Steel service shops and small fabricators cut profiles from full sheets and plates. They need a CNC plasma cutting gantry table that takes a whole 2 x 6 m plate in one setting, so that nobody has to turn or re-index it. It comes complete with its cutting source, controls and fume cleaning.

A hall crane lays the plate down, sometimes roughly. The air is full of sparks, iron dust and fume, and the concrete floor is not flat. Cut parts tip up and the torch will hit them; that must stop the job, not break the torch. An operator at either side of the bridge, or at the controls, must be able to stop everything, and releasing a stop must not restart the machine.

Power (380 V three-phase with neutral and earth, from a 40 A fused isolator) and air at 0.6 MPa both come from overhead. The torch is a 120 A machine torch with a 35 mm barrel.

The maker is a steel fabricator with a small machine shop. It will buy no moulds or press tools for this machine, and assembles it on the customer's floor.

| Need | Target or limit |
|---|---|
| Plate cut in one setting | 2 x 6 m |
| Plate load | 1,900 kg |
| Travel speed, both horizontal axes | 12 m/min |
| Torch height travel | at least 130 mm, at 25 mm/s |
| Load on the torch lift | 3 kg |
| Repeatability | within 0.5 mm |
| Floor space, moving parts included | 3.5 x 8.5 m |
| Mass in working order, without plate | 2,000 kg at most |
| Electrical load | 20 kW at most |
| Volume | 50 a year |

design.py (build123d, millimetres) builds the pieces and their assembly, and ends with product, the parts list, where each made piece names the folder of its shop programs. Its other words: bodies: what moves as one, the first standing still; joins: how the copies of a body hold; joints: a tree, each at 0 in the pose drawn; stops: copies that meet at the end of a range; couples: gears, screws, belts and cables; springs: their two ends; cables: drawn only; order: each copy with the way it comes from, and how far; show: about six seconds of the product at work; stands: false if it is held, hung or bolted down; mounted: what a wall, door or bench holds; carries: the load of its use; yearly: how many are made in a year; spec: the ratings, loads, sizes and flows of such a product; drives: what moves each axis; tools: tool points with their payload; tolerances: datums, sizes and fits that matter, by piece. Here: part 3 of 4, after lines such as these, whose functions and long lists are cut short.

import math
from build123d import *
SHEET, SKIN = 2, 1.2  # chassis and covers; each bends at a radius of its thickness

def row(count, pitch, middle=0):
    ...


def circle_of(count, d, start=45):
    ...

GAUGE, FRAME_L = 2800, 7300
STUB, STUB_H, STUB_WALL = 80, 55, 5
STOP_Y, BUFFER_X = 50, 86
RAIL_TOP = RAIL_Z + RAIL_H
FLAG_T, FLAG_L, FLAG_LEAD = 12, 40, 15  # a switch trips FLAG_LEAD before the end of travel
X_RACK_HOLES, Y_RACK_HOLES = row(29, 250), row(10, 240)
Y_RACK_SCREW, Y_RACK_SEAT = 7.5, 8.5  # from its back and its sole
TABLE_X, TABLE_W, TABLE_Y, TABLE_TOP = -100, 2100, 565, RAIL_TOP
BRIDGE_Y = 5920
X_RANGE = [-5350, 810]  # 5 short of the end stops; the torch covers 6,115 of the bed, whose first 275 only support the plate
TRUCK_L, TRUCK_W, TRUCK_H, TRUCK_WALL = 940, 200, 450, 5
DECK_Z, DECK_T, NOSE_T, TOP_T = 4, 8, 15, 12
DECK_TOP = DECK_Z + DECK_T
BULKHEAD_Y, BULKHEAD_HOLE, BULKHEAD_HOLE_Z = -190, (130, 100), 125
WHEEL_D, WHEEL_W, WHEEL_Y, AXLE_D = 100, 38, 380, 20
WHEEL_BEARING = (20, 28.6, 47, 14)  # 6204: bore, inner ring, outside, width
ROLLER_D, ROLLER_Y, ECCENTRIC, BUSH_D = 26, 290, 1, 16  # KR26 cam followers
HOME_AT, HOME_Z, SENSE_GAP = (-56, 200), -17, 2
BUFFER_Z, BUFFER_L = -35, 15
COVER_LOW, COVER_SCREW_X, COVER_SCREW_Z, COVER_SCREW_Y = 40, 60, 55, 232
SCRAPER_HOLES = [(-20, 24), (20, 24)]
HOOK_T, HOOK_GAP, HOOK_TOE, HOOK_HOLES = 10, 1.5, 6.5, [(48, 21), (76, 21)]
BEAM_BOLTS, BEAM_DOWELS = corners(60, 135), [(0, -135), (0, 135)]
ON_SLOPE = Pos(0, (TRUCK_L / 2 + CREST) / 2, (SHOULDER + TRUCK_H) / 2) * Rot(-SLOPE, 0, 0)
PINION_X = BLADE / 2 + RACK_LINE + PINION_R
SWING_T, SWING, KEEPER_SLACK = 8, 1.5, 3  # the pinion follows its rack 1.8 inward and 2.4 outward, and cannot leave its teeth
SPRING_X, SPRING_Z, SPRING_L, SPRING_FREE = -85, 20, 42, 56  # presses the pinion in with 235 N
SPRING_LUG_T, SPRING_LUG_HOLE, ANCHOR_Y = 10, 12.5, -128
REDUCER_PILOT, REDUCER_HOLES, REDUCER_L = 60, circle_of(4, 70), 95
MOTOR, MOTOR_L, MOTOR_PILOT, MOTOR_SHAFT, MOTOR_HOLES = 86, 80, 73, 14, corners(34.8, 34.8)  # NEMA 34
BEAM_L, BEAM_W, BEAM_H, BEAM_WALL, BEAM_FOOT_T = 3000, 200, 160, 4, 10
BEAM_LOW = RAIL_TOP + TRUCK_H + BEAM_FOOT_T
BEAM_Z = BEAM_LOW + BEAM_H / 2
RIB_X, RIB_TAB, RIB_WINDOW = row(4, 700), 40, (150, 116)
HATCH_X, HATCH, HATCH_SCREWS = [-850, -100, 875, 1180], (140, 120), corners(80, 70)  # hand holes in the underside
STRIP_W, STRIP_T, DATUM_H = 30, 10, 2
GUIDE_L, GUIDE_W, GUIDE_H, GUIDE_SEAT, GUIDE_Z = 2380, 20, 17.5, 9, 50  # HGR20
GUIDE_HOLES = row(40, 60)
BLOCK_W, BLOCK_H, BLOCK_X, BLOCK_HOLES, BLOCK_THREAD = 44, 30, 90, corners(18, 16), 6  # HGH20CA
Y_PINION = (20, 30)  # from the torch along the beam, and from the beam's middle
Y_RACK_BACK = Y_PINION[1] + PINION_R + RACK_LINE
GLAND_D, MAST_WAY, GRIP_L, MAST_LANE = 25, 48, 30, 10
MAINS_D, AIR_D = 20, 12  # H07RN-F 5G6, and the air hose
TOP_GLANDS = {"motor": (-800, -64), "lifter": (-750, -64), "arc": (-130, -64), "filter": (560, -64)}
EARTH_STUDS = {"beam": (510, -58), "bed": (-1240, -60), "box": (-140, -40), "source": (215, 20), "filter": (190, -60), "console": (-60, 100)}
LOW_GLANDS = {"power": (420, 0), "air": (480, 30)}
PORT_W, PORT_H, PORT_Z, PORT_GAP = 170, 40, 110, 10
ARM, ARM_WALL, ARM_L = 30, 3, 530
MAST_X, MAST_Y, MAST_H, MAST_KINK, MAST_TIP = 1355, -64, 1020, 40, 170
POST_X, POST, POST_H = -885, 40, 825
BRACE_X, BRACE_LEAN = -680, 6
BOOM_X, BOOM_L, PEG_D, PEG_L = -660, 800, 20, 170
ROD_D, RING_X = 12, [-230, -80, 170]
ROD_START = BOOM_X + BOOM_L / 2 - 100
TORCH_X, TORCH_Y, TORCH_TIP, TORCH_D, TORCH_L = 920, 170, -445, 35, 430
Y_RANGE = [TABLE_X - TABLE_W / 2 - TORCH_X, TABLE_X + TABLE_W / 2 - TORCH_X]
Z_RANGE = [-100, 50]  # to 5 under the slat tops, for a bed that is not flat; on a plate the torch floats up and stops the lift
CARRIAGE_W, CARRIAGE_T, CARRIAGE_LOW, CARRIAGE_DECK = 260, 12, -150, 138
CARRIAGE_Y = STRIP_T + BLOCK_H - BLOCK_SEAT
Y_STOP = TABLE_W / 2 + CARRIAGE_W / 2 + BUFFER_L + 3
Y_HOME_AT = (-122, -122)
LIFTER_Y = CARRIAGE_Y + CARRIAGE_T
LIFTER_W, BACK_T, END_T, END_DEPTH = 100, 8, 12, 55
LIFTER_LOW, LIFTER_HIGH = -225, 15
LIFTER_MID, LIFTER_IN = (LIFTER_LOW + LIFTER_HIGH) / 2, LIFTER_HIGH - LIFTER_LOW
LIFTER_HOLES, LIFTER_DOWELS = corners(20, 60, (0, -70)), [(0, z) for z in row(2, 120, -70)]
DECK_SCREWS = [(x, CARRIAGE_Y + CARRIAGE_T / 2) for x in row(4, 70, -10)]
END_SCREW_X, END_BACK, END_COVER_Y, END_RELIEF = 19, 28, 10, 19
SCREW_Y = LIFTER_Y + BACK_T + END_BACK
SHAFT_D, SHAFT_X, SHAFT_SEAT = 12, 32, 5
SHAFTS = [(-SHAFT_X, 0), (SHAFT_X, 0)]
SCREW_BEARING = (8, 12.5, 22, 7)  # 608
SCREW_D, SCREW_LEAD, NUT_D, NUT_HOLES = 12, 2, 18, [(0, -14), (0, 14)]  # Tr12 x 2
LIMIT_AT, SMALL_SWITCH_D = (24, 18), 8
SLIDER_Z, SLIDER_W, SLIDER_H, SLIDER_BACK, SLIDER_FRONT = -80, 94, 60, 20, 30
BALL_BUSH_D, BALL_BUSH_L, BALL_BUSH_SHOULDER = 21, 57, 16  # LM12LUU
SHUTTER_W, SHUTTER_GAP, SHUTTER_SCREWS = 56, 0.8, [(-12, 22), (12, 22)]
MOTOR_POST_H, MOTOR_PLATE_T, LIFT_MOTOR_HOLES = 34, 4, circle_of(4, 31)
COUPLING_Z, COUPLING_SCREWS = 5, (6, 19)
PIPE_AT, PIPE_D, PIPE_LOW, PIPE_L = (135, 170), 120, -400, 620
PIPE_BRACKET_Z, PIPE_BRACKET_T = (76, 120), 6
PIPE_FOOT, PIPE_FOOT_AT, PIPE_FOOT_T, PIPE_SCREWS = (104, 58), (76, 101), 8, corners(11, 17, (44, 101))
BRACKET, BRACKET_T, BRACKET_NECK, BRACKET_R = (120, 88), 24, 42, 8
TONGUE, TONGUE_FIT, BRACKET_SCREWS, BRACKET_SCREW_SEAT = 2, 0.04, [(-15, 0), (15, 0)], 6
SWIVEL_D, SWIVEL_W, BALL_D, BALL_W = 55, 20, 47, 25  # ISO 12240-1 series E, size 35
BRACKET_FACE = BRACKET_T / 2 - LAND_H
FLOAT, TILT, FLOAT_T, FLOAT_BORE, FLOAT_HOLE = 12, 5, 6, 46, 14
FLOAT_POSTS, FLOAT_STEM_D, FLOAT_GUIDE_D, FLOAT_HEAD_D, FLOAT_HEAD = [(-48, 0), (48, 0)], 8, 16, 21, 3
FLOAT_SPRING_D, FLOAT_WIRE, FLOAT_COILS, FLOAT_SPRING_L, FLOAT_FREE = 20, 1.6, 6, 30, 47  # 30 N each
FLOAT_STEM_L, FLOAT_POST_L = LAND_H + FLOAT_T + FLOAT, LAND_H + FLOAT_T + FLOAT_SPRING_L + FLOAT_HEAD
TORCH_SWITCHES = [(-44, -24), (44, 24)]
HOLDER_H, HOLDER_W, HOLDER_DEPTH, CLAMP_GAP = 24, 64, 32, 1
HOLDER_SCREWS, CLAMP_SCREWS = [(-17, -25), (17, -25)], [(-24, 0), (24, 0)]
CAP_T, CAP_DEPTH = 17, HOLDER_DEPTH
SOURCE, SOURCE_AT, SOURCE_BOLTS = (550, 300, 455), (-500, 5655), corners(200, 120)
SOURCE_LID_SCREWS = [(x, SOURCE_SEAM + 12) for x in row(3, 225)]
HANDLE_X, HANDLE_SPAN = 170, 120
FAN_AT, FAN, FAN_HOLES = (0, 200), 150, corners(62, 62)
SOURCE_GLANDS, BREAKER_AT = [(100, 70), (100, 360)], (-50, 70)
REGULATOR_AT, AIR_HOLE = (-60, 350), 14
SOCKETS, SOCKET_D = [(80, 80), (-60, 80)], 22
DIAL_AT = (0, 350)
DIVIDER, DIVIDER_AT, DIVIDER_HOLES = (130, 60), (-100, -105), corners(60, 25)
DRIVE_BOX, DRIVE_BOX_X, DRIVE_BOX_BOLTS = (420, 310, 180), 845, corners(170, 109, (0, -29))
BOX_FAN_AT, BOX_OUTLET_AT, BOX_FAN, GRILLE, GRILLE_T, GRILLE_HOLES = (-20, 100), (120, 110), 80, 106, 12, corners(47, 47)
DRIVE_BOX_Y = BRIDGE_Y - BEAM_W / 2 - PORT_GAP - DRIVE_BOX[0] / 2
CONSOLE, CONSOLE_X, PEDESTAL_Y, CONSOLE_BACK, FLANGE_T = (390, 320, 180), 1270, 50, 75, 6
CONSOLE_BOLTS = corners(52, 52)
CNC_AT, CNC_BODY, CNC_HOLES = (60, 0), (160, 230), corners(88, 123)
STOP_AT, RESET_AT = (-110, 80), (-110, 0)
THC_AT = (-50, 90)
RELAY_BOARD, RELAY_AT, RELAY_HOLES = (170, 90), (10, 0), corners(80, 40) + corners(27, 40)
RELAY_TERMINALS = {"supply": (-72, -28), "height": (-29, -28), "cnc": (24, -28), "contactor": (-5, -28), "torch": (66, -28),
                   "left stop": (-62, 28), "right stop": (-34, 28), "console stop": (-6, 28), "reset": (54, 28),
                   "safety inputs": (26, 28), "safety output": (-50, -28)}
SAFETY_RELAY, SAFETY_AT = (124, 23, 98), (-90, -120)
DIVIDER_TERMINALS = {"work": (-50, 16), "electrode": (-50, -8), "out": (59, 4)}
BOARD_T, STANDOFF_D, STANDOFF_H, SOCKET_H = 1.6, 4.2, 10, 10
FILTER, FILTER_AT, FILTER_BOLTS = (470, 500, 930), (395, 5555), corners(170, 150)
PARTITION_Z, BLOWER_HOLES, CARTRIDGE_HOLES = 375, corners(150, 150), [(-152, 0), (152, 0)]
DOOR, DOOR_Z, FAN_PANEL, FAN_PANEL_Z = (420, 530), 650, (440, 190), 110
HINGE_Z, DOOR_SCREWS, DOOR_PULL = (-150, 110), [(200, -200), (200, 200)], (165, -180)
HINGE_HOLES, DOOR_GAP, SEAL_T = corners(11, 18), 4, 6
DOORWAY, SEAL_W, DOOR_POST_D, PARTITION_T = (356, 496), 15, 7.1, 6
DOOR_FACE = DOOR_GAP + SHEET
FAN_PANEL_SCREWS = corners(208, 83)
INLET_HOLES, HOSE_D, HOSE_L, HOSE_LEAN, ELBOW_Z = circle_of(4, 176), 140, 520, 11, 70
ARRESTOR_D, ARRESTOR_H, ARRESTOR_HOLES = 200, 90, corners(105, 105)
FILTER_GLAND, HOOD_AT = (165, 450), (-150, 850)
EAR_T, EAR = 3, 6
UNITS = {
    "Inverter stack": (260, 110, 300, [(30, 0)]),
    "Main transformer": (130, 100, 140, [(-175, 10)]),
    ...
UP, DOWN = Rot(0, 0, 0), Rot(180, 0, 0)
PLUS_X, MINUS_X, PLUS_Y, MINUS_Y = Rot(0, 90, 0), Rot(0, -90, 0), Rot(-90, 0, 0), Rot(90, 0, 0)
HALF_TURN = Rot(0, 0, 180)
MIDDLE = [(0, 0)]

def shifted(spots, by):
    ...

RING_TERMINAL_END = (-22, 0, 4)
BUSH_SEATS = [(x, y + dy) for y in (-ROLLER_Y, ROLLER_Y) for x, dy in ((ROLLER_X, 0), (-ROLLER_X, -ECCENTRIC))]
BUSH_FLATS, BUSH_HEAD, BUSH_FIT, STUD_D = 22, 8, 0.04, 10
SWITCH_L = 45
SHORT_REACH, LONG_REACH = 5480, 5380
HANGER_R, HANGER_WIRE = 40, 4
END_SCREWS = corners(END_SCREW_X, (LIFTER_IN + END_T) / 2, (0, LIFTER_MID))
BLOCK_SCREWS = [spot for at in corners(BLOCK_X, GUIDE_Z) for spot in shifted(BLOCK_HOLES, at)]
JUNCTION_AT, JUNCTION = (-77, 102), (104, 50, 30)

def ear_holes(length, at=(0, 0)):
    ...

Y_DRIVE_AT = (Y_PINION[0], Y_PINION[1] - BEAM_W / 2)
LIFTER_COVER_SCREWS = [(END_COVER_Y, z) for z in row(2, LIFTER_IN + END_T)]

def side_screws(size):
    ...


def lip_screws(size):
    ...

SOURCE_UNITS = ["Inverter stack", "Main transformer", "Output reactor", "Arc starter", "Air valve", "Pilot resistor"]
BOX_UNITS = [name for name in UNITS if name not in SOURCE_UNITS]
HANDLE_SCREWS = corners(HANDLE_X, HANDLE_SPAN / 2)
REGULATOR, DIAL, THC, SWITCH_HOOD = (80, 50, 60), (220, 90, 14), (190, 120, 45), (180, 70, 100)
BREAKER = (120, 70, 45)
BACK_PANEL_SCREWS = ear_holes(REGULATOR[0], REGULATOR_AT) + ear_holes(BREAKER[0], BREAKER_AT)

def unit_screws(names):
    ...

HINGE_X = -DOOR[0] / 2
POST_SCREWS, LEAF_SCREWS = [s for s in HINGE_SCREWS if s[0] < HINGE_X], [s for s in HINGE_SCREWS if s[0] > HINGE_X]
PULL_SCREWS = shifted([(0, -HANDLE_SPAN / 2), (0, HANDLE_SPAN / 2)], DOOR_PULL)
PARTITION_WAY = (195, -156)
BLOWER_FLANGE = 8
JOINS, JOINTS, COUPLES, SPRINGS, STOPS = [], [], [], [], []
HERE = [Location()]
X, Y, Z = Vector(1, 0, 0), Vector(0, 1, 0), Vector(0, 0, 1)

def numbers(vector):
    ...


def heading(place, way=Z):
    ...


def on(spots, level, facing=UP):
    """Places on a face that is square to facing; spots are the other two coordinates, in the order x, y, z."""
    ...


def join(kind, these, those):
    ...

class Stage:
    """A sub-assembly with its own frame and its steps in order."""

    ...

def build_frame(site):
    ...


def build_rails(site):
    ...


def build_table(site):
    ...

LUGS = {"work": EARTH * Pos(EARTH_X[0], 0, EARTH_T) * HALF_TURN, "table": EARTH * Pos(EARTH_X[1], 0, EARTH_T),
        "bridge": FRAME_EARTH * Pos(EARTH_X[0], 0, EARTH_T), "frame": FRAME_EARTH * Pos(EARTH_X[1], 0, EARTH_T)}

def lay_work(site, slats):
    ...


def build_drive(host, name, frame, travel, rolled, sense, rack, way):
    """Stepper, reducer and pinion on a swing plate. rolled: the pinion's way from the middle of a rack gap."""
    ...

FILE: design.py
def build_truck(site, side, frame, track):
    """The left truck is the master and is guided by side rollers; the right one floats."""
    (middle_rail, _, far_rail), rack = track
    sense = heading(frame, Y)[1]
    truck = Stage(f"{side} truck", "bridge", frame)
    drive = Pos(PINION_X, 0, DECK_TOP)
    deck = truck.put("Truck deck", [Pos(0, 0, DECK_Z)])
    truck.weld("Anchor lug", [drive * Pos(SPRING_X, ANCHOR_Y)], deck)
    walls = truck.weld("Truck side", [Pos(x, 0) for x in row(2, TRUCK_W - TRUCK_WALL)], deck)
    truck.weld("Truck nose", [end * Pos(0, TRUCK_L / 2) for end in (UP, HALF_TURN)], deck + walls)
    truck.weld("Pinion guard", HERE, walls[1:], -Z)
    bulkhead = truck.weld("Truck bulkhead", [Pos(0, BULKHEAD_Y)], deck + walls)
    top = truck.weld("Truck top", [Pos(0, 0, TRUCK_H - TOP_T)], walls + bulkhead)
    stepper = build_drive(truck, side, drive, "X travel", sense * (BRIDGE_Y - FRAME_L / 2), sense, rack, [Z * 130, Y * 620])
    if side == "left":
        for k, (x, y) in enumerate(BUSH_SEATS):
            name, centre = f"side roller {k + 1}", (x, y + ECCENTRIC * (x < 0))
            truck.put("Eccentric bush" if x < 0 else "Roller bush", [Pos(x, y, DECK_TOP + BUSH_HEAD) * Rot(0, 180, 0)], [Z * 90, Y * math.copysign(220, y)])
            truck.step(truck.add("Roller stud", on([centre], DECK_Z)) + truck.add("Side roller", on([centre], DECK_Z - 12.5), name), -Z)
            truck.put("Nut M10x1", on([centre], DECK_TOP + BUSH_HEAD), [Z * 90, Y * math.copysign(220, y)])
            truck.joint(name, "hinge", "bridge", name, (*centre, DECK_Z - 7), Z)
    truck.put("Home switch", on([HOME_AT], HOME_Z), -Z)
    truck.put("Nut M12x1", on([HOME_AT], DECK_TOP), [Z * 100, Y * 320])
    width = WHEEL_BEARING[3]
    for y in (-WHEEL_Y, WHEEL_Y):
        near = y * sense < 0
        name, hub = f"{side} {'near' if near else 'far'} wheel", Pos(0, y, WHEEL_D / 2) * PLUS_X
        wheel = Stage(name, name, frame * hub)
        tyre = wheel.put("Wheel")
        for z in (-width, 0):
            rings = wheel.step(wheel.add("Wheel bearing outer", [Pos(0, 0, z)]) + wheel.add("Wheel bearing inner", [Pos(0, 0, z)], "bridge"))
            join("press", rings[:1], tyre)
        wheel.put("Bore circlip", [Pos(0, 0, width + 0.1)])
        for end in (UP, DOWN):
            wheel.insert("Axle spacer", [end * Pos(0, 0, width)], "bridge")
        truck.mount(wheel, [Z * 90, Y * math.copysign(160, y)])
        truck.insert("Axle", [hub], travel=220)
        for end in (UP, DOWN):
            truck.insert("Axle washer", [hub * end * Pos(0, 0, TRUCK_W / 2)])
            truck.insert("Button screw M8x20", [hub * end * Pos(0, 0, TRUCK_W / 2 + 2)])
        truck.joint(name, "hinge", "bridge", name, (0, y, WHEEL_D / 2), X)
        COUPLES.append({"follows": name, "drive": "X travel", "between": tyre + [middle_rail if near else far_rail], "friction": True})
    for end in (UP, HALF_TURN):
        out = Vector(heading(end, Y))
        truck.put("Scraper", [end * Pos(0, TRUCK_L / 2)], out)
        truck.insert("Button screw M4x8", [end * place for place in on(SCRAPER_HOLES, TRUCK_L / 2 + SHEET, PLUS_Y)])
        truck.insert("Buffer", [Pos(-BUFFER_X, 0, BUFFER_Z) * end * Pos(0, TRUCK_L / 2) * PLUS_Y])
    join("press", truck.insert("Dowel", on(BEAM_DOWELS, TRUCK_H - TOP_T)), top)
    site.mount(truck)

    truck.steps = site.steps
    for end, facing in ((-1, MINUS_Y), (1, PLUS_Y)):
        truck.put("Hold-down hook", [Pos(0, end * (TRUCK_L + HOOK_T) / 2)], X)
        truck.insert("Bolt M8x20", on(HOOK_HOLES, end * (TRUCK_L / 2 + HOOK_T), facing))
    return stepper


def close_truck(site, side, frame):
    for end in (frame, frame * HALF_TURN):
        out = Vector(heading(end, Y))
        if out.Y > 0:
            cover = Stage(f"{side} button cover", "bridge", end)
            cover.put("Button cover")
            cover.insert("Stop button", [ON_SLOPE * Pos(0, 0, SKIN)])
            cover.insert("Ring nut M22", [ON_SLOPE * DOWN])
            site.mount(cover)
        else:
            site.put("Truck cover", [end])
        across = (-COVER_SCREW_X, COVER_SCREW_X)
        site.insert("Button screw M4x8", [end * Pos(x, TRUCK_L / 2 + SKIN, COVER_SCREW_Z) * PLUS_Y for x in across])
        site.insert("Button screw M4x8", [end * Pos(x, COVER_SCREW_Y, TRUCK_H + SKIN) for x in across])


BEAM = Pos(0, BRIDGE_Y, BEAM_Z)
ROD_Z = BEAM_H / 2 + POST_H + ARM + ROD_D / 2
MAST_KNEE = Pos(MAST_X, MAST_Y, BEAM_H / 2 + MAST_H) * Rot(0, MAST_KINK, 0)


def build_beam(site):
    beam = Stage("beam", "bridge", BEAM)
    high, face = BEAM_H / 2, BEAM_W / 2
    bottom = beam.put("Beam bottom", [Pos(0, 0, -high)])
    join("press", beam.put("Earth stud", on([EARTH_STUDS["bed"]], BEAM_WALL - high, DOWN), Z * 25), bottom)
    ribs = beam.weld("Beam rib", [Pos(x, 0) for x in RIB_X], bottom)
    ribs += beam.weld("Beam end", [Pos(x, 0) for x in row(2, BEAM_L - 3 * BEAM_WALL)], bottom)
    near = beam.weld("Port web", [Pos(0, BEAM_WALL / 2 - face)], bottom + ribs, -Y)
    far = beam.weld("Beam web", [Pos(0, face - BEAM_WALL / 2)], bottom + ribs, Y)
    lid = Stage("beam top", "bridge", BEAM * Pos(0, 0, high - BEAM_WALL))
    top = lid.put("Beam top")
    lid.earth_stud(top, "beam")
    beam.mount(lid)
    join("weld", top, near + far + ribs)
    beam.weld("Beam foot", on([(x, 0) for x in row(2, GAUGE)], -high - BEAM_FOOT_T), bottom, -Z)
    guides = on([(TABLE_X, -GUIDE_Z), (TABLE_X, GUIDE_Z)], face, PLUS_Y)
    beam.weld("Guide pad", guides, far, Y)  # the bare box is stress relieved and its pads are faced, before anything that stands out goes on
    rack_pad = Pos(TABLE_X + Y_PINION[0], Y_RACK_BACK, high)
    beam.weld("Rack pad", [rack_pad], top)
    beam.weld("Stop block", [Pos(x, face) for x in row(2, 2 * Y_STOP + 10, TABLE_X)], far, Y)
    flags = [(TORCH_X + Y_HOME_AT[0] + end + math.copysign(FLAG_L / 2 - FLAG_LEAD, end), face + Y_HOME_AT[1]) for end in Y_RANGE]
    beam.weld("Y flag", on(flags, high, Rot(0, 0, 90)), top)
    for piece, front, bolts in (("Source arm", SHORT_REACH, shifted(SOURCE_BOLTS, SOURCE_AT)),
                                ("Filter arm", LONG_REACH, shifted(FILTER_BOLTS, FILTER_AT)),
                                ("Box arm", LONG_REACH, [(DRIVE_BOX_X - y, DRIVE_BOX_Y + x) for x, y in DRIVE_BOX_BOLTS])):
        for line in sorted({x for x, _ in bolts}):
            arm = beam.weld(piece, [Pos(line, front - BRIDGE_Y, -high - ARM / 2)], bottom, -Z)
            if piece != "Filter arm":
                join("crimp", beam.insert("Rivet nut", on([(x, y - BRIDGE_Y) for x, y in bolts if x == line], -high)), arm)
    pedestal = beam.weld("Console stub", [Pos(CONSOLE_X, PEDESTAL_Y, high)], top)
    beam.weld("Console flange", [Pos(CONSOLE_X, PEDESTAL_Y, high + STUB_H)], pedestal)
    mast = beam.weld("Mast", [Pos(MAST_X, MAST_Y, high)], top)
    tip = beam.weld("Mast tip", [MAST_KNEE * Pos(0, 0, MAST_TIP) * DOWN], mast)
    post = beam.weld("Festoon post", [Pos(POST_X, MAST_Y, high)], top)
    brace = beam.weld("Festoon brace", [Pos(BRACE_X, MAST_Y, high + POST_H / 2) * Rot(0, -BRACE_LEAN, 0)], top)
    boom = beam.weld("Festoon boom", [Pos(BOOM_X, MAST_Y, high + POST_H + ARM / 2)], post + brace)
    beam.weld("Cable peg", [Pos(POST_X, MAST_Y - POST / 2, high + POST_H - 20) * MINUS_Y], post, -Y)
    festoon = Stage("festoon", "bridge", BEAM)
    rod = festoon.put("Festoon rod", [Pos(ROD_START, MAST_Y, ROD_Z) * PLUS_X])
    hang = ROD_Z + (ROD_D + HANGER_WIRE) / 2 - HANGER_R
    for x in RING_X[::-1]:
        join("rests", festoon.put("Festoon ring", [Pos(x, MAST_Y, hang) * PLUS_X], X * -600), rod)
    beam.mount(festoon)
    join("weld", rod, boom + mast)
    beam.put("Mast grommet", [Pos(MAST_X, MAST_Y, high - BEAM_WALL)], [Z * -30, Vector(GAUGE / 2 - MAST_X, -MAST_Y), Z * -BEAM_H])
    join("press", beam.insert("Cord grip", [MAST_KNEE * Pos(0, 0, MAST_TIP)], travel=2 * GRIP_L), tip)
    site.mount(beam)

    beam.steps = site.steps
    beam.insert("Cap screw M12x25", on([s for x in row(2, GAUGE) for s in shifted(BEAM_BOLTS, (x, 0))], -high))
    beam.earth_lead("beam", high)
    beam.earth_lead("bed", -high, DOWN)
    for x, rib in zip(RIB_X, ribs):
        hatch = min(HATCH_X, key=lambda at: abs(at - x))
        join("glue", beam.put("Edge guard", [Pos(x, 0, -RIB_WINDOW[1] / 2)], [Z * 15, X * (hatch - x), Z * -120]), [rib])
    beam.insert("Hatch cover", on([(x, 0) for x in HATCH_X], -high, DOWN))
    beam.insert("Button screw M4x8", on([s for x in HATCH_X for s in shifted(HATCH_SCREWS, (x, 0))], -high - SHEET, DOWN))
    beam.insert("Gland", on(TOP_GLANDS.values(), high))
    beam.insert("Gland", on(LOW_GLANDS.values(), -high, DOWN))
    for k, pad in enumerate(guides):
        seat = pad * Pos(0, 0, STRIP_T)
        runners = [seat * Pos(TORCH_X - TABLE_X + x, 0) for x in (-BLOCK_X, BLOCK_X)]
        beam.put("Guide rail", [seat], Y)
        beam.insert("Cap screw M5x16", [seat * Pos(x, 0, GUIDE_SEAT) for x in GUIDE_HOLES])
        for runner in runners:
            beam.put("Guide block", [runner], [X * (TABLE_X + GUIDE_L / 2 + 60 - runner.position.X), Y * 100], "carriage")
    rack_seat = rack_pad * Pos(0, 0, STRIP_T) * Rot(0, 0, -90)
    rack = beam.put("Y rack", [rack_seat])
    beam.insert("Cap screw M5x16", [rack_seat * Pos(Y_RACK_SCREW, y, Y_RACK_SEAT) for y in Y_RACK_HOLES])
    for x, facing in ((TABLE_X - Y_STOP, PLUS_X), (TABLE_X + Y_STOP, MINUS_X)):
        beam.insert("Buffer", [Pos(x, face + CARRIAGE_Y + CARRIAGE_T / 2) * facing])
    return rack[0]


CARRIAGE = BEAM * Pos(TORCH_X, BEAM_W / 2)
LIFT_MOTOR_Z = LIFTER_HIGH + END_T + MOTOR_POST_H + MOTOR_PLATE_T
LIMIT_Z, LIMIT_GAP = 15, 1.5  # rubber rings end the stroke; the switches trip 1.5 before them


def build_carriage(site, rack):
    carriage = Stage("carriage", "carriage", CARRIAGE)
    drive = Pos(*Y_DRIVE_AT, CARRIAGE_DECK) * Rot(0, 0, -90)
    carriage.steps = site.steps
    carriage.put("Carriage plate", [Pos(0, CARRIAGE_Y)], Y)
    carriage.insert("Cap screw M5x16", on(BLOCK_SCREWS, LIFTER_Y, PLUS_Y))
    shelf = Stage("carriage deck", "carriage", CARRIAGE)
    deck = shelf.put("Carriage deck", [Pos(0, 0, CARRIAGE_DECK)])
    shelf.weld("Anchor lug", [drive * Pos(SPRING_X, ANCHOR_Y)], deck)
    shelf.weld("Cross guard", HERE, deck, -Z)
    carriage.mount(shelf)
    carriage.insert("Cap screw M6x20", on(DECK_SCREWS, CARRIAGE_DECK))
    pipe = Stage("suction pipe", "carriage", CARRIAGE)
    foot = pipe.put("Pipe foot", [Pos(0, LIFTER_Y)])
    brackets = pipe.weld("Pipe bracket", [Pos(*PIPE_AT, z) for z in PIPE_BRACKET_Z], foot, Y)
    pipe.weld("Suction pipe", [Pos(*PIPE_AT, PIPE_LOW)], brackets)
    carriage.mount(pipe, Y)
    carriage.insert("Cap screw M6x20", on(PIPE_SCREWS, LIFTER_Y + PIPE_FOOT_T, PLUS_Y))
    stepper = build_drive(carriage, "cross", drive, "Y traverse", TORCH_X - TABLE_X, 1, rack, Z)
    carriage.insert("Home switch", on([Y_HOME_AT], CARRIAGE_DECK - DECK_TOP + HOME_Z))
    carriage.insert("Nut M12x1", on([Y_HOME_AT], CARRIAGE_DECK))
    carriage.insert("Junction box", on([JUNCTION_AT], LIFTER_Y, PLUS_Y))
    carriage.insert("Button screw M4x8", on(ear_holes(JUNCTION[0], JUNCTION_AT), LIFTER_Y + EAR_T, PLUS_Y))
    return stepper


TORCH_MOUNT = CARRIAGE * Pos(0, TORCH_Y, SLIDER_Z)
SWIVEL_AT = (0, 0, BRACKET_FACE - SWIVEL_W / 2)


def build_torch_bracket(slide):
    mount = Stage("torch bracket", "torch slide", TORCH_MOUNT)
    bracket = mount.put("Torch bracket")
    swivel = mount.step(mount.add("Swivel ring", [Pos(SWIVEL_AT)]) + mount.add("Swivel ball", [Pos(SWIVEL_AT)], "torch swivel"))
    join("press", swivel[:1], bracket)
    mount.insert("Torch switch", on(TORCH_SWITCHES, BRACKET_FACE, DOWN))
    mount.insert("Nut M8x1", on(TORCH_SWITCHES, -BRACKET_T / 2, DOWN))
    slide.mount(mount, Y)

def build_lifter(site):
    axis = CARRIAGE * Pos(0, SCREW_Y)
    lifter, slide = Stage("lifter", "carriage", axis), Stage("slider", "torch slide", axis)
    lower, upper = Pos(0, 0, LIFTER_LOW), Pos(0, 0, LIFTER_HIGH) * Rot(0, 180, 0)
    roof, crown = LIFTER_HIGH + END_T, SLIDER_Z + SLIDER_H / 2

    slider = slide.put("Slider", [Pos(0, 0, SLIDER_Z)])
    slide.put("Ball bushing", on(SHAFTS, crown - BALL_BUSH_L))
    for side in (UP, HALF_TURN):
        slide.insert("Set screw M4x6", [side * Pos(SHAFT_X + BALL_BUSH_D / 2 + 6, 0, SLIDER_Z) * PLUS_X])
    nut, screw = slide.step(slide.add("Lead nut", [Pos(0, 0, crown)]) + slide.add("Lead screw", [Pos(0, 0, LIFTER_MID)], "lift screw"))
    slide.insert("Cap screw M4x12", on(NUT_HOLES, crown + 5))
    build_torch_bracket(slide)
    slide.insert("Cap screw M5x55", on(shifted(BRACKET_SCREWS, (0, SLIDER_Z)), BRACKET_SCREW_SEAT - SLIDER_BACK, MINUS_Y), travel=65)
    ends = [Stage(f"{name} lifter end", "carriage", axis * place) for name, place in (("lower", lower), ("upper", upper))]
    for end in ends:
        plate, seat = end.put("Lifter end"), [Pos(0, 0, -SCREW_BEARING[3])]
        rings = end.step(end.add("Screw bearing outer", seat) + end.add("Screw bearing inner", seat, "lift screw"))
        join("press", rings[:1], plate)
        if end is ends[0]:
            join("press", rings[1:], [screw])
        end.insert("Limit switch", on([LIMIT_AT], LIMIT_Z - LIMIT_GAP, DOWN))
        end.insert("Nut M8x1", on([LIMIT_AT], -END_T, DOWN))
    lifter.mount(ends[0])
    lifter.put("Guide shaft", on(SHAFTS, LIFTER_MID))
    lifter.insert("Cap screw M5x16", on(SHAFTS, LIFTER_LOW - END_T, DOWN))
    lifter.put("Lifter buffer", on(SHAFTS, LIFTER_LOW))
    lifter.mount(slide)
    lifter.put("Lifter buffer", on(SHAFTS, LIFTER_HIGH - LIMIT_Z))
    JOINS.extend([f"Lifter buffer-{k + 1}", f"Guide shaft-{k % 2 + 1}", "press"] for k in range(4))
    lifter.mount(ends[1])
    lifter.put("Lifter back", [Pos(0, LIFTER_Y - SCREW_Y, LIFTER_MID)], -Y)
    lifter.insert("Cap screw M5x16", on(END_SCREWS, LIFTER_Y - SCREW_Y, MINUS_Y))
    lifter.put("Coupling", [Pos(0, 0, roof + COUPLING_Z)], body="lift screw")
    lifter.put("Motor post", on(SHAFTS, roof))
    head = Stage("lift motor", "carriage", axis * Pos(0, 0, LIFT_MOTOR_Z))
    head.put("Motor plate", [Pos(0, 0, -MOTOR_PLATE_T)])
    motor = head.step(head.add("Lift motor") + head.add("Lift motor shaft", body="lift screw"))
    head.insert("Cap screw M3x8", on(LIFT_MOTOR_HOLES, -MOTOR_PLATE_T, DOWN))
    lifter.mount(head)
    lifter.insert("Cap screw M5x55", on(SHAFTS, LIFT_MOTOR_Z), travel=60)
    lifter.insert("Set screw M4x6", [Pos(0, flat + 6, roof + COUPLING_Z + z) * PLUS_Y for flat, z in zip((3.5, 2.5), COUPLING_SCREWS)], "lift screw")
    lifter.joint("Z lift", "slide", "carriage", "torch slide", (0, 0, SLIDER_Z), Z, range=Z_RANGE)
    STOPS.extend({"joint": "Z lift", "at": end, "between": slider + [f"Lifter buffer-{k}"]} for end, k in zip(Z_RANGE, (1, 3)))
    lifter.joint("lift screw", "hinge", "carriage", "lift screw", (0, 0, LIFTER_HIGH), Z)
    COUPLES.append({"follows": "lift screw", "drive": "Z lift", "ratio": -360 / SCREW_LEAD, "between": [screw, nut], "unit": True})
    join("press", site.put("Dowel", [CARRIAGE * place for place in on(LIFTER_DOWELS, CARRIAGE_Y, PLUS_Y)], Y, "carriage"), ["Carriage plate-1"])
    site.mount(lifter, Y)

    lifter.steps = site.steps
    lifter.insert("Cap screw M6x16", on(LIFTER_HOLES, -END_BACK, PLUS_Y))
    for end in (UP, Rot(0, 180, 0)):
        seat = Pos(0, SLIDER_FRONT, SLIDER_Z) * end
        lifter.put("Slot shutter", [seat], [Y * 10, Vector(heading(end)) * 20, Y * 150], "torch slide")
        lifter.insert("Button screw M4x8", [seat * place for place in on(SHUTTER_SCREWS, SKIN, PLUS_Y)], "torch slide", 150)
    for turn in (UP, Rot(0, 180, 0)):
        half, out = Pos(0, 0, LIFTER_MID) * turn, Vector(heading(turn, X))
        lifter.put("Lifter cover", [half], [out * 30, Z * -300])
        lifter.put("Button screw M4x8", [half * place for place in on(LIFTER_COVER_SCREWS, LIFTER_W / 2 + SKIN + 0.1, PLUS_X)], [out * 15, Z * -300])
    return motor


def build_torch(site):
    mount = Stage("torch mount", "torch", TORCH_MOUNT)
    mount.steps = site.steps
    seat = BRACKET_T / 2 + FLOAT_T
    clamp = Pos(0, 0, seat + HOLDER_H / 2)
    carrier = Stage("torch holder", "torch", TORCH_MOUNT)
    plate = carrier.put("Float plate", [Pos(0, 0, BRACKET_T / 2)])
    carrier.put("Torch holder", [clamp])
    carrier.insert("Clamp screw M5x30", on(HOLDER_SCREWS, seat + HOLDER_H), travel=35)
    mount.mount(carrier)
    for spring, at in zip(mount.put("Float spring", on(FLOAT_POSTS, seat), body="torch slide"), FLOAT_POSTS):
        SPRINGS.append({"copy": spring, "from": ["torch", mount.point(*at, seat)], "to": ["torch slide", mount.point(*at, seat + FLOAT_SPRING_L)]})
    posts = mount.put("Float post", on(FLOAT_POSTS, BRACKET_FACE), [Z * 45, Y * 100], "torch slide")
    mount.insert("Cap screw M4x50", on(FLOAT_POSTS, BRACKET_FACE + FLOAT_POST_L), "torch slide", 55)
    torch = Stage("torch", "torch", CARRIAGE * Pos(0, TORCH_Y, TORCH_TIP))
    barrel = torch.put("Torch")
    torch.put("Electrode", way=-Z)
    torch.put("Swirl ring", way=-Z)
    torch.put("Nozzle", way=-Z)
    torch.put("Retaining cap", way=-Z)
    mount.mount(torch, Z * TORCH_L)
    cap = mount.put("Torch cap", [clamp], Y)
    mount.insert("Clamp screw M5x30", [clamp * place for place in on(CLAMP_SCREWS, CLAMP_GAP + CAP_T, PLUS_Y)])
    join("clamp", cap, barrel)
    seated = plate + ["Torch bracket-1"]
    mount.joint("torch swivel", "ball", "torch slide", "torch swivel", SWIVEL_AT, Z, holds_by=seated,
                range={"tilt": [-TILT, TILT], "lean": [-TILT, TILT], "turn": [-3, 3]}, after={"torch float": FLOAT / 2})
    mount.joint("torch float", "slide", "torch swivel", "torch", SWIVEL_AT, Z, range=[0, FLOAT])
    STOPS.extend({"joint": "torch float", "at": end, "between": pair} for end, pair in ((0, seated), (FLOAT, plate + posts[:1])))


SOURCE_FRAME = Pos(*SOURCE_AT, BEAM_LOW)
BOX_FRAME = Pos(DRIVE_BOX_X, DRIVE_BOX_Y, BEAM_LOW) * Rot(0, 0, 90)
CONSOLE_FRAME = BEAM * Plane((CONSOLE_X, PEDESTAL_Y - CONSOLE_BACK, BEAM_H / 2 + STUB_H + FLANGE_T + CONSOLE[0] / 2), Z, Y).location
FILTER_FRAME = Pos(*FILTER_AT, BEAM_LOW)
RIGHT_WALL, LEFT_WALL = Plane.YZ.location, HALF_TURN * Plane.YZ.location


def fit_unit(stage, piece, size, places):
    stage.insert(piece, places, travel=480)
    stage.insert("Button screw M4x8", [place * screw for place in places for screw in on(ear_holes(size[0]), EAR_T)], travel=480)


def fit_board(stage, piece, floor, at, screws):
    join("press", stage.insert("Standoff", on(shifted(screws, at), 0)), floor)
    stage.put(piece, on([at], STANDOFF_H))
    stage.insert("Cap screw M3x8", on(shifted(screws, at), STANDOFF_H + BOARD_T))


def start_chassis(stage, piece, size):
    sheet = stage.put(piece)
    for y, facing in zip(row(2, size[1] - 2 * SHEET), (PLUS_Y, MINUS_Y)):
        stage.clinch(sheet, on(side_screws(size), y, facing))
    stage.clinch(sheet, on(lip_screws(size), size[2] - SHEET, DOWN))
    return sheet


def screw_hood(stage, size, half, screws, t=SKIN):
    stage.insert("Button screw M4x8", on(lip_screws(size), size[2] + t))
    for y, facing in zip(row(2, 2 * (half + t + 0.1)), (MINUS_Y, PLUS_Y)):
        stage.insert("Button screw M4x8", on(screws, y, facing))


def build_drive_box(site):
    box = Stage("drive box", "bridge", BOX_FRAME)
    sheet = start_chassis(box, "Box chassis", DRIVE_BOX)
    box.clinch(sheet, on(unit_screws(BOX_UNITS), 0, DOWN))
    box.earth_stud(sheet, "box")
    box.earth_lead("box")
    for name in BOX_UNITS:
        fit_unit(box, name, UNITS[name], on(UNITS[name][3], SHEET))
    site.put("Port grommet", [BOX_FRAME * Pos(DRIVE_BOX[0] / 2, 0, PORT_Z) * RIGHT_WALL], -Y)
    site.mount(box, -Y)
    box.steps = site.steps
    box.bolt_down(on(DRIVE_BOX_BOLTS, SHEET))
    cover, wall = Stage("box cover", "bridge", BOX_FRAME), DRIVE_BOX[1] / 2 + 0.1
    cover.put("Box cover")
    for piece, at, side, facing in (("Filter fan", BOX_FAN_AT, -1, MINUS_Y), ("Outlet filter", BOX_OUTLET_AT, 1, PLUS_Y)):
        cover.insert(piece, on([at], side * (wall + SKIN), facing), travel=40)
        cover.insert("Button screw M4x8", on(shifted(GRILLE_HOLES, at), side * wall, facing * DOWN))
    box.mount(cover)
    screw_hood(box, DRIVE_BOX, DRIVE_BOX[1] / 2, side_screws(DRIVE_BOX))


def build_console(site):
    console = Stage("console", "bridge", CONSOLE_FRAME)
    sheet = start_chassis(console, "Console chassis", CONSOLE)
    console.clinch(sheet, on(ear_holes(THC[0], THC_AT), CONSOLE[0] / 2 - SHEET, MINUS_X))
    fit_board(console, "Relay board", sheet, RELAY_AT, RELAY_HOLES)
    console.clinch(sheet, on(ear_holes(SAFETY_RELAY[0], SAFETY_AT), 0, DOWN))
    console.earth_stud(sheet, "console")
    console.earth_lead("console")
    fit_unit(console, "Safety relay", SAFETY_RELAY, on([SAFETY_AT], SHEET))
    fit_unit(console, "Height controller", THC, on([THC_AT], CONSOLE[0] / 2, RIGHT_WALL))
    site.mount(console)
    console.steps = site.steps
    console.bolt_down(on(shifted(CONSOLE_BOLTS, (0, CONSOLE_BACK)), SHEET - CONSOLE[0] / 2, PLUS_X), "Cap screw M6x12")
    panel, face = Stage("console panel", "bridge", CONSOLE_FRAME), CONSOLE[2]
    panel.put("Console cover")
    panel.insert("CNC controller", on([CNC_AT], face + SKIN))
    panel.insert("Button screw M4x8", on(shifted(CNC_HOLES, CNC_AT), face, DOWN))
    panel.insert("Stop button", on([STOP_AT], face + SKIN))
    panel.insert("Reset button", on([RESET_AT], face + SKIN))
    panel.insert("Ring nut M22", on([STOP_AT, RESET_AT], face, DOWN))
    console.mount(panel)
    screw_hood(console, CONSOLE, CONSOLE[1] / 2, side_screws(CONSOLE))


def build_source(site):
    source = Stage("plasma source", "bridge", SOURCE_FRAME)
    x, y = SOURCE[0] / 2, SOURCE[1] / 2
    sheet = start_chassis(source, "Source chassis", SOURCE)
    source.clinch(sheet, on(unit_screws(SOURCE_UNITS), 0, DOWN))
    source.clinch(sheet, on(shifted(FAN_HOLES, FAN_AT), x, PLUS_X))
    source.clinch(sheet, on(BACK_PANEL_SCREWS, x - SHEET, MINUS_X))
    source.clinch(sheet, on(ear_holes(DIAL[0], DIAL_AT), SHEET - x, PLUS_X))
    source.earth_stud(sheet, "source")
    source.earth_lead("source")
    fit_board(source, "Divider board", sheet, DIVIDER_AT, DIVIDER_HOLES)
    source.insert("Fan", on([FAN_AT], x - SHEET, LEFT_WALL))
    source.put("Button screw M4x8", on(shifted(FAN_HOLES, FAN_AT), x - SHEET - EAR_T, MINUS_X), [X * -80, Y * -250])
    source.insert("Gland", on(SOURCE_GLANDS, x, PLUS_X))
    source.insert("Gland nut", on(SOURCE_GLANDS, x - SHEET, MINUS_X))
    for piece, at in zip(("Torch connector", "Lead socket"), SOCKETS):
        source.insert(piece, on([at], -x, MINUS_X))
    source.insert("Ring nut M22", on(SOCKETS, SHEET - x, PLUS_X))
    for name in SOURCE_UNITS:
        fit_unit(source, name, UNITS[name], on(UNITS[name][3], SHEET))
    fit_unit(source, "Air regulator", REGULATOR, on([REGULATOR_AT], x, RIGHT_WALL))
    fit_unit(source, "Source breaker", BREAKER, on([BREAKER_AT], x, RIGHT_WALL))
    fit_unit(source, "Source control panel", DIAL, on([DIAL_AT], -x, LEFT_WALL))
    for side, facing in ((1, PLUS_Y), (-1, MINUS_Y)):
        panel = Stage(f"source side {'far' if side > 0 else 'near'}", "bridge", SOURCE_FRAME)
        panel.clinch(panel.put("Source side", [Pos(0, side * (y + SHEET / 2))]), on(SOURCE_LID_SCREWS, side * y, facing * DOWN))
        source.mount(panel, Y * side)
        source.insert("Button screw M4x8", on(side_screws(SOURCE), side * (y + SHEET), facing))
    site.mount(source, -Y)
    source.steps = site.steps
    source.bolt_down(on(SOURCE_BOLTS, SHEET))
    lid = Stage("source lid", "bridge", SOURCE_FRAME)
    lid.clinch(lid.put("Source lid"), on(HANDLE_SCREWS, SOURCE[2], DOWN))
    source.mount(lid, [Z * 170, Y * -320])
    screw_hood(source, SOURCE, y + SHEET, SOURCE_LID_SCREWS, SHEET)
    source.insert("Handle", on([(-HANDLE_X, 0), (HANDLE_X, 0)], SOURCE[2] + SHEET))
    source.insert("Button screw M4x8", on(HANDLE_SCREWS, SOURCE[2] + SHEET + EAR_T))


def build_filter(site):
    cabinet = Stage("fume filter", "bridge", FILTER_FRAME)
    x, y, h = FILTER[0] / 2, FILTER[1] / 2, FILTER[2]
    front = lambda spots, proud, z=DOOR_Z: on(shifted(spots, (0, z)), -y - proud, MINUS_Y)
    floor = cabinet.put("Filter floor")
    cabinet.clinch(floor, on(FILTER_BOLTS, SHEET), "Clinch nut M6")
    cabinet.earth_stud(floor, "filter")
    cabinet.earth_lead("filter")
    walls = cabinet.weld("Filter back", HERE, floor)
    partition = cabinet.weld("Filter partition", [Pos(0, 0, PARTITION_Z)], walls)
    face, lid = Stage("filter front", "bridge", FILTER_FRAME), Stage("filter roof", "bridge", FILTER_FRAME * Pos(0, 0, h - SHEET))
    sheet, roof = face.put("Filter front"), lid.put("Filter roof")
    face.clinch(sheet, [place * DOWN for place in front(POST_SCREWS, -SHEET) + front(FAN_PANEL_SCREWS, -SHEET, FAN_PANEL_Z)])
    face.clinch(sheet, on(ear_holes(SWITCH_HOOD[0], HOOD_AT), x - SHEET, MINUS_X))
    face.clinch(sheet, front(DOOR_SCREWS, -SHEET), "Door post")
    lid.clinch(roof, on(INLET_HOLES, 0, DOWN))
    lid.clinch(roof, on(ARRESTOR_HOLES, SHEET))
    cabinet.mount(face, X - Y)
    join("weld", sheet, floor + walls + partition)
    cabinet.mount(lid)
    join("weld", roof, walls + sheet)
    site.mount(cabinet, -Y)
    cabinet.steps = site.steps
    cabinet.bolt_down(on(FILTER_BOLTS, -ARM, DOWN), "Cap screw M6x40", Z * -50)
    cabinet.put("Spark arrestor", on(MIDDLE, h - SHEET, DOWN), [Z * -60, Y * -450])
    cabinet.insert("Button screw M4x8", on(ARRESTOR_HOLES, h - 2 * SHEET, DOWN))
    cabinet.insert("Gland", on([FILTER_GLAND], y, PLUS_Y))
    cabinet.insert("Gland nut", on([FILTER_GLAND], y - SHEET, MINUS_Y))
    deck = PARTITION_Z + PARTITION_T
    cabinet.put("Gland", on([PARTITION_WAY], deck), [Z * 80, X * -60, Y * -200])
    cabinet.put("Blower", [Pos(0, 0, deck)], [Z * 320, Y * -450])
    cabinet.insert("Cap screw M6x16", on(BLOWER_HOLES, deck + BLOWER_FLANGE))
    cabinet.put("Filter cartridge", [Pos(0, 0, deck + BLOWER_FLANGE)], [Z * 30, Y * -450])
    cabinet.put("Cap screw M6x12", on(CARTRIDGE_HOLES, deck + BLOWER_FLANGE + 5), [Z * 40, Y * -300])
    door = Stage("filter door", "bridge", FILTER_FRAME * Pos(0, -y - DOOR_GAP, DOOR_Z))
    leaf = door.put("Filter door")
    door.clinch(leaf, on(LEAF_SCREWS + PULL_SCREWS, 0, PLUS_Y))
    join("glue", door.put("Door seal", way=Y), leaf)
    cabinet.mount(door, -Y)
    cabinet.insert("Door hinge", front([(HINGE_X, z) for z in HINGE_Z], 0))
    cabinet.insert("Handle", front([DOOR_PULL], DOOR_FACE))
    cabinet.put("Fan panel", [Pos(0, -y, FAN_PANEL_Z)], -Y)
    cabinet.insert("Button screw M4x8", front(POST_SCREWS, EAR_T) + front(LEAF_SCREWS + PULL_SCREWS, DOOR_FACE + EAR_T)
                   + front(DOOR_SCREWS, DOOR_FACE) + front(FAN_PANEL_SCREWS, SHEET, FAN_PANEL_Z))
    fit_unit(cabinet, "Blower switch", SWITCH_HOOD, on([HOOD_AT], x, RIGHT_WALL))
    cabinet.put("Extraction arm", [Pos(0, 0, h)])
    for at in INLET_HOLES:
        cabinet.put("Button screw M4x8", on([at], h + EAR_T), [Z * 20, Vector(at) * 3])


TRUCKS = {"left": Pos(-GAUGE / 2, BRIDGE_Y, RAIL_TOP) * HALF_TURN, "right": Pos(GAUGE / 2, BRIDGE_Y, RAIL_TOP)}
SITE = Stage("site", "frame")
SITE.joint("X travel", "slide", "frame", "bridge", (-GAUGE / 2, BRIDGE_Y, RAIL_TOP), Y, range=X_RANGE)
SITE.joint("Y traverse", "slide", "bridge", "carriage", CARRIAGE.position, X, range=Y_RANGE)
build_frame(SITE)
TRACKS = build_rails(SITE)
SLAT_COPIES = build_table(SITE)
SITE.body = "bridge"
X_MOTORS = [build_truck(SITE, side, frame, track) for (side, frame), track in zip(TRUCKS.items(), TRACKS)]
Y_RACK = build_beam(SITE)
build_console(SITE)
Y_MOTOR = build_carriage(SITE, Y_RACK)
Z_MOTOR = build_lifter(SITE)
build_torch(SITE)
build_drive_box(SITE)
build_source(SITE)
build_filter(SITE)
for side_name, truck_frame in TRUCKS.items():
    close_truck(SITE, side_name, truck_frame)
SITE.body = "frame"
lay_work(SITE, SLAT_COPIES)

# Cables and hoses

# A cable of several cores, out and back, is one line
BLACK, SIGNAL, PALE, GREEN = "black rubber", "dark grey plastic", "#b9aaa6 plastic", "green plastic"


def spot(frame, *at):
    return (frame * Pos(*at)).position


def laid(d, *points, body="bridge"):
    """Straight runs, with bends of four diameters' radius at the points, or as much as the run allows."""
    points = [Vector(p) for p in points]
    ways = [(b - a).normalized() for a, b in zip(points, points[1:])]
    through = [(points[0], ways[0])]
    for corner, after, u, v in zip(points[1:], points[2:], ways, ways[1:]):
        room = min((corner - through[-1][0]).length - 1, (after - corner).length * (0.95 if after is points[-1] else 0.55))
        lead = min(4 * d * math.tan(math.radians(u.get_angle(v)) / 2) + 1, room)
        through += [(corner - u * lead, u), (corner + v * lead, v)]
    return [[body, numbers(p), numbers(way)] for p, way in through + [(points[-1], ways[-1])]]


def hung(*points, body="bridge"):
    """A free curve through the points."""
    points = [Vector(p) for p in points]
    ways = [(b - a).normalized() for a, b in zip(points, points[1:])]
    return [[body, numbers(p), numbers((u + v).normalized())] for p, u, v in zip(points, ways[:1] + ways, ways + ways[-1:])]


def cable(d, finish, *parts):
    return {"d": d, "finish": finish, "through": [point for part in parts for point in part]}


def wire(d, finish, *points, body="bridge"):
    return cable(d, finish, laid(d, *points, body=body))


def terminal(name, along=0, copy=0):
    """A point on top of a unit in the drive box or the plasma source."""
    _, _, height, places = UNITS[name]
    return spot(SOURCE_FRAME if name in SOURCE_UNITS else BOX_FRAME, places[copy][0] + along, places[copy][1], SHEET + height)


def jumper(d, finish, start, end, over=0):
    high = max(start.Z, end.Z) + 5 * d + over
    return wire(d, finish, start, (start.X, start.Y, high), (end.X, end.Y, high), end)


def relay_terminal(name):
    return spot(CONSOLE_FRAME, *shifted([RELAY_TERMINALS[name]], RELAY_AT)[0], STANDOFF_H + BOARD_T + SOCKET_H)


def divider_terminal(name):
    return spot(SOURCE_FRAME, *shifted([DIVIDER_TERMINALS[name]], DIVIDER_AT)[0], STANDOFF_H + BOARD_T)


def lug_end(name):
    return spot(LUGS[name], 0, 50, 7)


RISERS = shifted(circle_of(12, 42, 0), (CONSOLE_X, BRIDGE_Y + PEDESTAL_Y))
PORT_LEVEL, PORT_Y = BEAM_LOW + PORT_Z, BRIDGE_Y - BEAM_W / 2 - 25
FESTOON_Y, FESTOON_Z = BRIDGE_Y + MAST_Y, BEAM_Z + ROD_Z - 55


def to_console(lane, z, end):
    """Along the beam at height z, up through the console's stub, and on to the CNC, the height controller or a terminal."""
    x, y = RISERS[lane]
    rise = [(x, y, z), (x, y, 1060)]
    if end == "CNC":
        plug = spot(CONSOLE_FRAME, CNC_AT[0] - CNC_BODY[0] / 2, 16 * lane - 90, CONSOLE[2] - 25)
        return rise + [plug - Z * 50, plug]
    if end == "THC":
        plug = spot(CONSOLE_FRAME, CONSOLE[0] / 2, THC_AT[0] + 14 * (lane % 2) - 7, THC_AT[1])
        return rise + [plug - Z * 120, plug]
    if end == "earth":
        plug = spot(CONSOLE_FRAME * Pos(*EARTH_STUDS["console"], SHEET), *RING_TERMINAL_END)
        return rise + [plug - Z * 20, plug]
    plug = relay_terminal(end)
    return rise + [plug + Y * 60, plug]


def from_box(start, x, y):
    """From a terminal over the units and through the port, x from its middle, to y in the beam."""
    x += DRIVE_BOX_X
    return [start, (start.X, start.Y, PORT_LEVEL + 35), (x, PORT_Y - 110, PORT_LEVEL + 35), (x, PORT_Y - 25, PORT_LEVEL + 6), (x, y, PORT_LEVEL + 6)]


def from_driver(copy, x, y):
    plug = terminal("Stepper driver", UNITS["Stepper driver"][0] / 2 - 2 * EAR - 4, copy) - Z * 3
    return [plug, plug + Y * 10, (DRIVE_BOX_X + x, PORT_Y + 8, PORT_LEVEL - 10), (DRIVE_BOX_X + x, y, PORT_LEVEL - 10)]


def top_gland(name, z, aside=0):
    return Vector(TOP_GLANDS[name][0] + aside, BRIDGE_Y + TOP_GLANDS[name][1], z)


def low_gland(name, z):
    return Vector(LOW_GLANDS[name][0], BRIDGE_Y + LOW_GLANDS[name][1], z)


def down_mast(aside, z):
    knee = BEAM * MAST_KNEE
    y = BRIDGE_Y + MAST_Y + aside
    return [(1880, y, 2420), (1770, y, 2190), spot(knee, 0, aside, MAST_TIP + 40), spot(knee, 0, aside, 0), (MAST_X, y, z)]


def festoon(aside, sag):
    y = FESTOON_Y + aside
    first, second, third = RING_X
    return [(-480, y, FESTOON_Z - sag), (first, y, FESTOON_Z + 5), (second, y, FESTOON_Z + 5), ((second + third) / 2, y, FESTOON_Z - sag / 3), (third, y, FESTOON_Z + 5),
            (third + 110, y + 20, FESTOON_Z - 110), (300 + aside, y + 30, 1420), (320 + aside, y + 90, 1330), (340 + aside, y + 160, 1330)]


def hank(y, low, wide):
    """One turn of spare lead: up over the peg, and down to low."""
    top = BEAM_Z + BEAM_H / 2 + POST_H
    return [(POST_X - wide, y, 1150), (POST_X - 72, y, top - 90), (POST_X, y, top), (POST_X + 72, y, top - 90), (POST_X + wide, y + 4, 1450),
            (POST_X + 35, y + 10, low + 130), (POST_X - 30, y + 14, low), (POST_X - 100, y + 18, low + 110)]


def supply_cables():
    lower, upper = [spot(SOURCE_FRAME, SOURCE[0] / 2, *at) for at in SOURCE_GLANDS]
    regulator = spot(SOURCE_FRAME, SOURCE[0] / 2, *REGULATOR_AT)
    breaker, inverter = spot(SOURCE_FRAME, SOURCE[0] / 2, *BREAKER_AT), spot(SOURCE_FRAME, 148, -45, BREAKER_AT[1])
    gland, switch = spot(FILTER_FRAME, FILTER_GLAND[0], FILTER[1] / 2, FILTER_GLAND[1]), spot(FILTER_FRAME, FILTER[0] / 2, *HOOD_AT)
    way, motor = spot(FILTER_FRAME, *PARTITION_WAY, PARTITION_Z), spot(FILTER_FRAME, 70, 0, 180)
    valve, arc = terminal("Air valve", 20), divider_terminal("out")
    feed = terminal("Main contactor", UNITS["Main contactor"][0] / 2 - 2 * EAR) - Z * 22
    fan, control = spot(BOX_FRAME, BOX_FAN_AT[0], 25 - DRIVE_BOX[1] / 2 - 2 * SKIN, BOX_FAN_AT[1]), terminal("Control supply", 10)
    return [
        wire(MAINS_D, BLACK, *down_mast(MAST_LANE, 870), (1150, 5900, 890), *from_box(terminal("Terminal block", -28), 22, 5900)[::-1]),
        jumper(10, BLACK, terminal("Terminal block", -6), terminal("Main contactor", -20)),
        cable(16, PALE, laid(16, feed, feed + Y * 25, feed + Vector(0, 90, 50), *from_box(feed, -60, 5920)[2:], low_gland("power", PORT_LEVEL), low_gland("power", 750)),
              hung((330, 5820, 670), (80, 5750, 630), (-60, 5750, 740)), laid(16, lower + X * 60, lower - X * 85, breaker + Vector(-85, 9), breaker + Y * 9)),
        wire(12, BLACK, breaker - Y * 9, breaker - Vector(80, 9), inverter),
        cable(AIR_D, PALE, laid(AIR_D, *down_mast(-MAST_LANE, 840), (1130, 5950, 840), low_gland("air", 870), low_gland("air", 750)),
              hung((360, 5830, 655), (80, 5740, 610), (-80, 5720, 760)), laid(AIR_D, (-150, 5700, 950), regulator + Vector(34, 100), regulator + Vector(34, 28))),
        wire(8, PALE, regulator, regulator - X * 50, (valve.X, valve.Y, 1000), valve),
        wire(9, BLACK, *from_box(terminal("Main contactor", 20), -40, 5865), top_gland("filter", PORT_LEVEL, 3), top_gland("filter", 1040, 3),
             top_gland("filter", gland.Z) + Y * 18, gland - Y * 60, way + Vector(0, 156, 120), (way.X - 10, switch.Y + 6, switch.Z), switch + Y * 6),
        wire(9, BLACK, switch - Y * 6, (way.X, way.Y, switch.Z), (way.X, way.Y, motor.Z), motor + X * 70, motor),
        jumper(5, BLACK, terminal("Terminal block", 6), terminal("Mains filter", -22), over=50),
        jumper(5, BLACK, terminal("Mains filter", 22), terminal("Control supply", -26)),
        jumper(5, BLACK, terminal("Mains filter", 10), terminal("Main contactor", 8)),
        jumper(5, BLACK, terminal("Main contactor", 33), terminal("Contactor", -22)),
        jumper(5, BLACK, terminal("Contactor", 22), terminal("Motor supply", -90)),
        *[jumper(5, "red plastic", terminal("Motor supply", 15 * k), terminal("Stepper driver", 15 * k - 45, k)) for k in range(3)],
        *[jumper(4, SIGNAL, terminal("Stepper driver", 10 + 10 * k, k), terminal("Stepper driver", 10 + 10 * k, k + 1)) for k in range(2)],
        wire(6, "red plastic", *from_box(terminal("Control supply", 26), -26, 5940), *to_console(6, 911, "supply")),
        wire(4, "red plastic", control, control + Z * 80, fan + Vector(-30, 0, 64), fan - X * 30, fan),
        jumper(5, SIGNAL, terminal("Contactor", -10), terminal("Main contactor", 0)),
        wire(5, SIGNAL, *from_box(terminal("Contactor"), -16, 5950), *to_console(7, 911, "contactor")),
        wire(7, SIGNAL, *[p for k, p in enumerate(from_box(terminal("Stepper driver", -55), 66, 5960)) if k != 2], *to_console(8, 911, "CNC")),
        wire(5, SIGNAL, arc, arc + Z * 390, upper + Vector(-70, -4), upper + Vector(90, -4), top_gland("arc", 1050, -4), top_gland("arc", 880, -4), *to_console(5, 880, "THC")),
        wire(5, SIGNAL, terminal("Inverter stack", 90), terminal("Inverter stack", 90) + Z * 58, upper + Vector(-70, 4), upper + Vector(100, 4),
             top_gland("arc", 1050, 4), top_gland("arc", 888, 4), *to_console(9, 888, "torch")),
    ]


def earth_cables():
    """Each cabinet and the beam have a stud; a trailing lead earths the rail frame, and a strap the table."""
    frames = {"beam": BEAM * Pos(0, 0, BEAM_H / 2 - SHEET), "box": BOX_FRAME, "source": SOURCE_FRAME, "filter": FILTER_FRAME}
    beam, box, source, cabinet = [spot(frame * Pos(*EARTH_STUDS[name], SHEET), *RING_TERMINAL_END) for name, frame in frames.items()]
    bed = spot(BEAM * Pos(*EARTH_STUDS["bed"], -BEAM_H / 2) * DOWN, *RING_TERMINAL_END)
    table, rails, trailing = [lug_end(name) for name in ("table", "frame", "bridge")]
    bar, inlet, motor = terminal("Terminal block", 15), spot(SOURCE_FRAME, SOURCE[0] / 2, *BREAKER_AT) - Z * 14, spot(FILTER_FRAME, 70, 0, 160)
    return [
        wire(6, GREEN, bar, bar + Z * 25, bar + Vector(-45, -20, 25), box + Vector(0, -25, 70), box - Y * 25, box),
        wire(6, GREEN, *from_box(terminal("Terminal block", 24), -4, 5858), top_gland("filter", 895, -5), top_gland("filter", 1020, -5),
             beam + Vector(-35, 0, 57), beam - X * 35, beam),
        wire(5, GREEN, *from_box(terminal("Terminal block", 33), 52, 5945), *to_console(10, 903, "earth")),
        cable(9, GREEN, laid(9, bed, bed - X * 30, bed + Vector(-30, 0, -150)),
              hung((-1292, 5870, 250), (-1292, 6200, 150), (-1292, 6290, 90), (-1292, 6200, 25), (-1292, 5900, 20)),
              laid(9, trailing + Vector(33, 330, -115), trailing + Y * 60, trailing, body="frame")),
        wire(9, GREEN, table, table - Y * 80, rails + Y * 80, rails, body="frame"),
        wire(6, GREEN, inlet, inlet - X * 108, source - X * 26, source),
        wire(4, GREEN, motor, motor + X * 40, cabinet - X * 50, cabinet),
    ]


def truck_cables():
    cables = []
    for k, frame in enumerate(TRUCKS.values()):
        plug = spot(frame, PINION_X, 0, DECK_TOP + SWING_T + REDUCER_L + MOTOR_L + 12)
        home = spot(frame, *HOME_AT, HOME_Z + SWITCH_L)
        button = Pos(frame.position) * ON_SLOPE
        x, neck = frame.position.X, spot(button, 0, 0, -90)
        hole = spot(frame, 0, BULKHEAD_Y, BULKHEAD_HOLE_Z + 25)
        past_bulkhead = [(x, neck.Y, hole.Z), hole - Y * 50] if hole.Y > BRIDGE_Y else []
        cables += [
            wire(9, BLACK, *from_driver(2 - 2 * k, (-44, 70)[k], 5905), (plug.X, plug.Y, 895), plug),
            wire(5, SIGNAL, home, home + Z * 200, spot(frame, -25, 25, 380), spot(frame, -25, 25, 515), *to_console((4, 11)[k], 850, "CNC")),
            wire(5, SIGNAL, spot(button, 0, 0, SKIN - 45), neck, *past_bulkhead, (x, 5965, 680), (x, 5965, 860),
                 *to_console((3, 0)[k], 860, ("left stop", "right stop")[k])),
        ]
    return cables


def console_cables():
    behind = lambda at: spot(CONSOLE_FRAME, *at, CONSOLE[2] + SKIN - 45)
    roof = spot(CONSOLE_FRAME, CONSOLE[0] / 2, *THC_AT)
    links = ((STOP_AT, "console stop"), (RESET_AT, "reset"), (CNC_AT, "cnc"))
    cnc = behind((CNC_AT[0] + 40, THC_AT[0]))
    safety = [(spot(CONSOLE_FRAME, SAFETY_AT[0] + along, SAFETY_AT[1], SHEET + SAFETY_RELAY[2]), relay_terminal(name))
              for along, name in ((30, "safety inputs"), (-30, "safety output"))]
    return [
        *[wire(5, SIGNAL, top, top + Y * 22, top + Vector(45, 22), plug + Y * 50, plug) for top, plug in safety],
        *[wire(5, SIGNAL, behind(at), behind(at) - Y * 25, relay_terminal(name) + Y * 40, relay_terminal(name)) for at, name in links],
        wire(5, "red plastic", relay_terminal("height"), relay_terminal("height") + Y * 70, roof + Vector(0, -8, -80), roof - Y * 8),
        wire(5, SIGNAL, cnc, (roof.X, roof.Y + 8, cnc.Z), roof + Y * 8),
    ]


def source_cables():
    torch, work = [spot(SOURCE_FRAME, 25 - SOURCE[0] / 2, *at) for at in SOCKETS]
    fan, dial = spot(SOURCE_FRAME, SOURCE[0] / 2 - SHEET - 48, *FAN_AT), spot(SOURCE_FRAME, -SOURCE[0] / 2, *DIAL_AT)
    choke, rectifier, valve = terminal("Output reactor", -30), terminal("Main transformer", -30), terminal("Air valve", -20)
    pilot, resistor, plus = terminal("Arc starter", -30), terminal("Pilot resistor", -15), terminal("Main transformer", -15)
    taps = ((torch, divider_terminal("electrode")), (work, divider_terminal("work")))
    board = lambda along: terminal("Inverter stack", along)
    return [
        jumper(9, BLACK, board(-100), terminal("Main transformer", 40)),
        jumper(9, BLACK, terminal("Main transformer", 10), terminal("Output reactor", -5)),
        wire(9, BLACK, choke, choke + Z * 50, choke + Vector(-100, 0, 50), torch + X * 55, torch),
        wire(9, "red plastic", rectifier, rectifier + Z * 50, rectifier + Vector(0, -85, 50), work + Vector(45, -5), work),
        *[wire(3, SIGNAL, stud - X * 4 + Z * 6, stud - X * 4 + Z * 130, tap + Z * 190, tap) for stud, tap in taps],
        wire(6, PALE, valve, valve + Z * 150, torch + Vector(-4, -100, 160), torch + Vector(-4, -40, 0), torch + Vector(-4, -6)),
        *[jumper(3, finish, board(along), terminal("Air valve", pole)) for finish, along, pole in ((SIGNAL, 40, -10), ("red plastic", 55, 10))],
        jumper(4, BLACK, board(70), terminal("Arc starter", 30)),
        wire(5, "red plastic", pilot, pilot + Z * 150, torch + Vector(-4, 40, 130), torch + Vector(-4, 40), torch + Vector(-4, 6)),
        jumper(5, "red plastic", terminal("Arc starter", 10), terminal("Pilot resistor", -32)),
        wire(5, "red plastic", resistor, resistor + Z * 190, (plus.X, resistor.Y, resistor.Z + 190), (plus.X, plus.Y, resistor.Z + 190), plus),
        wire(4, BLACK, board(108), board(108) + Z * 25, board(108) + Vector(50, 0, 25), fan - X * 35, fan),
        wire(4, SIGNAL, board(-70), (board(-70).X, dial.Y, dial.Z + 20), dial + X * 60, dial),
    ]
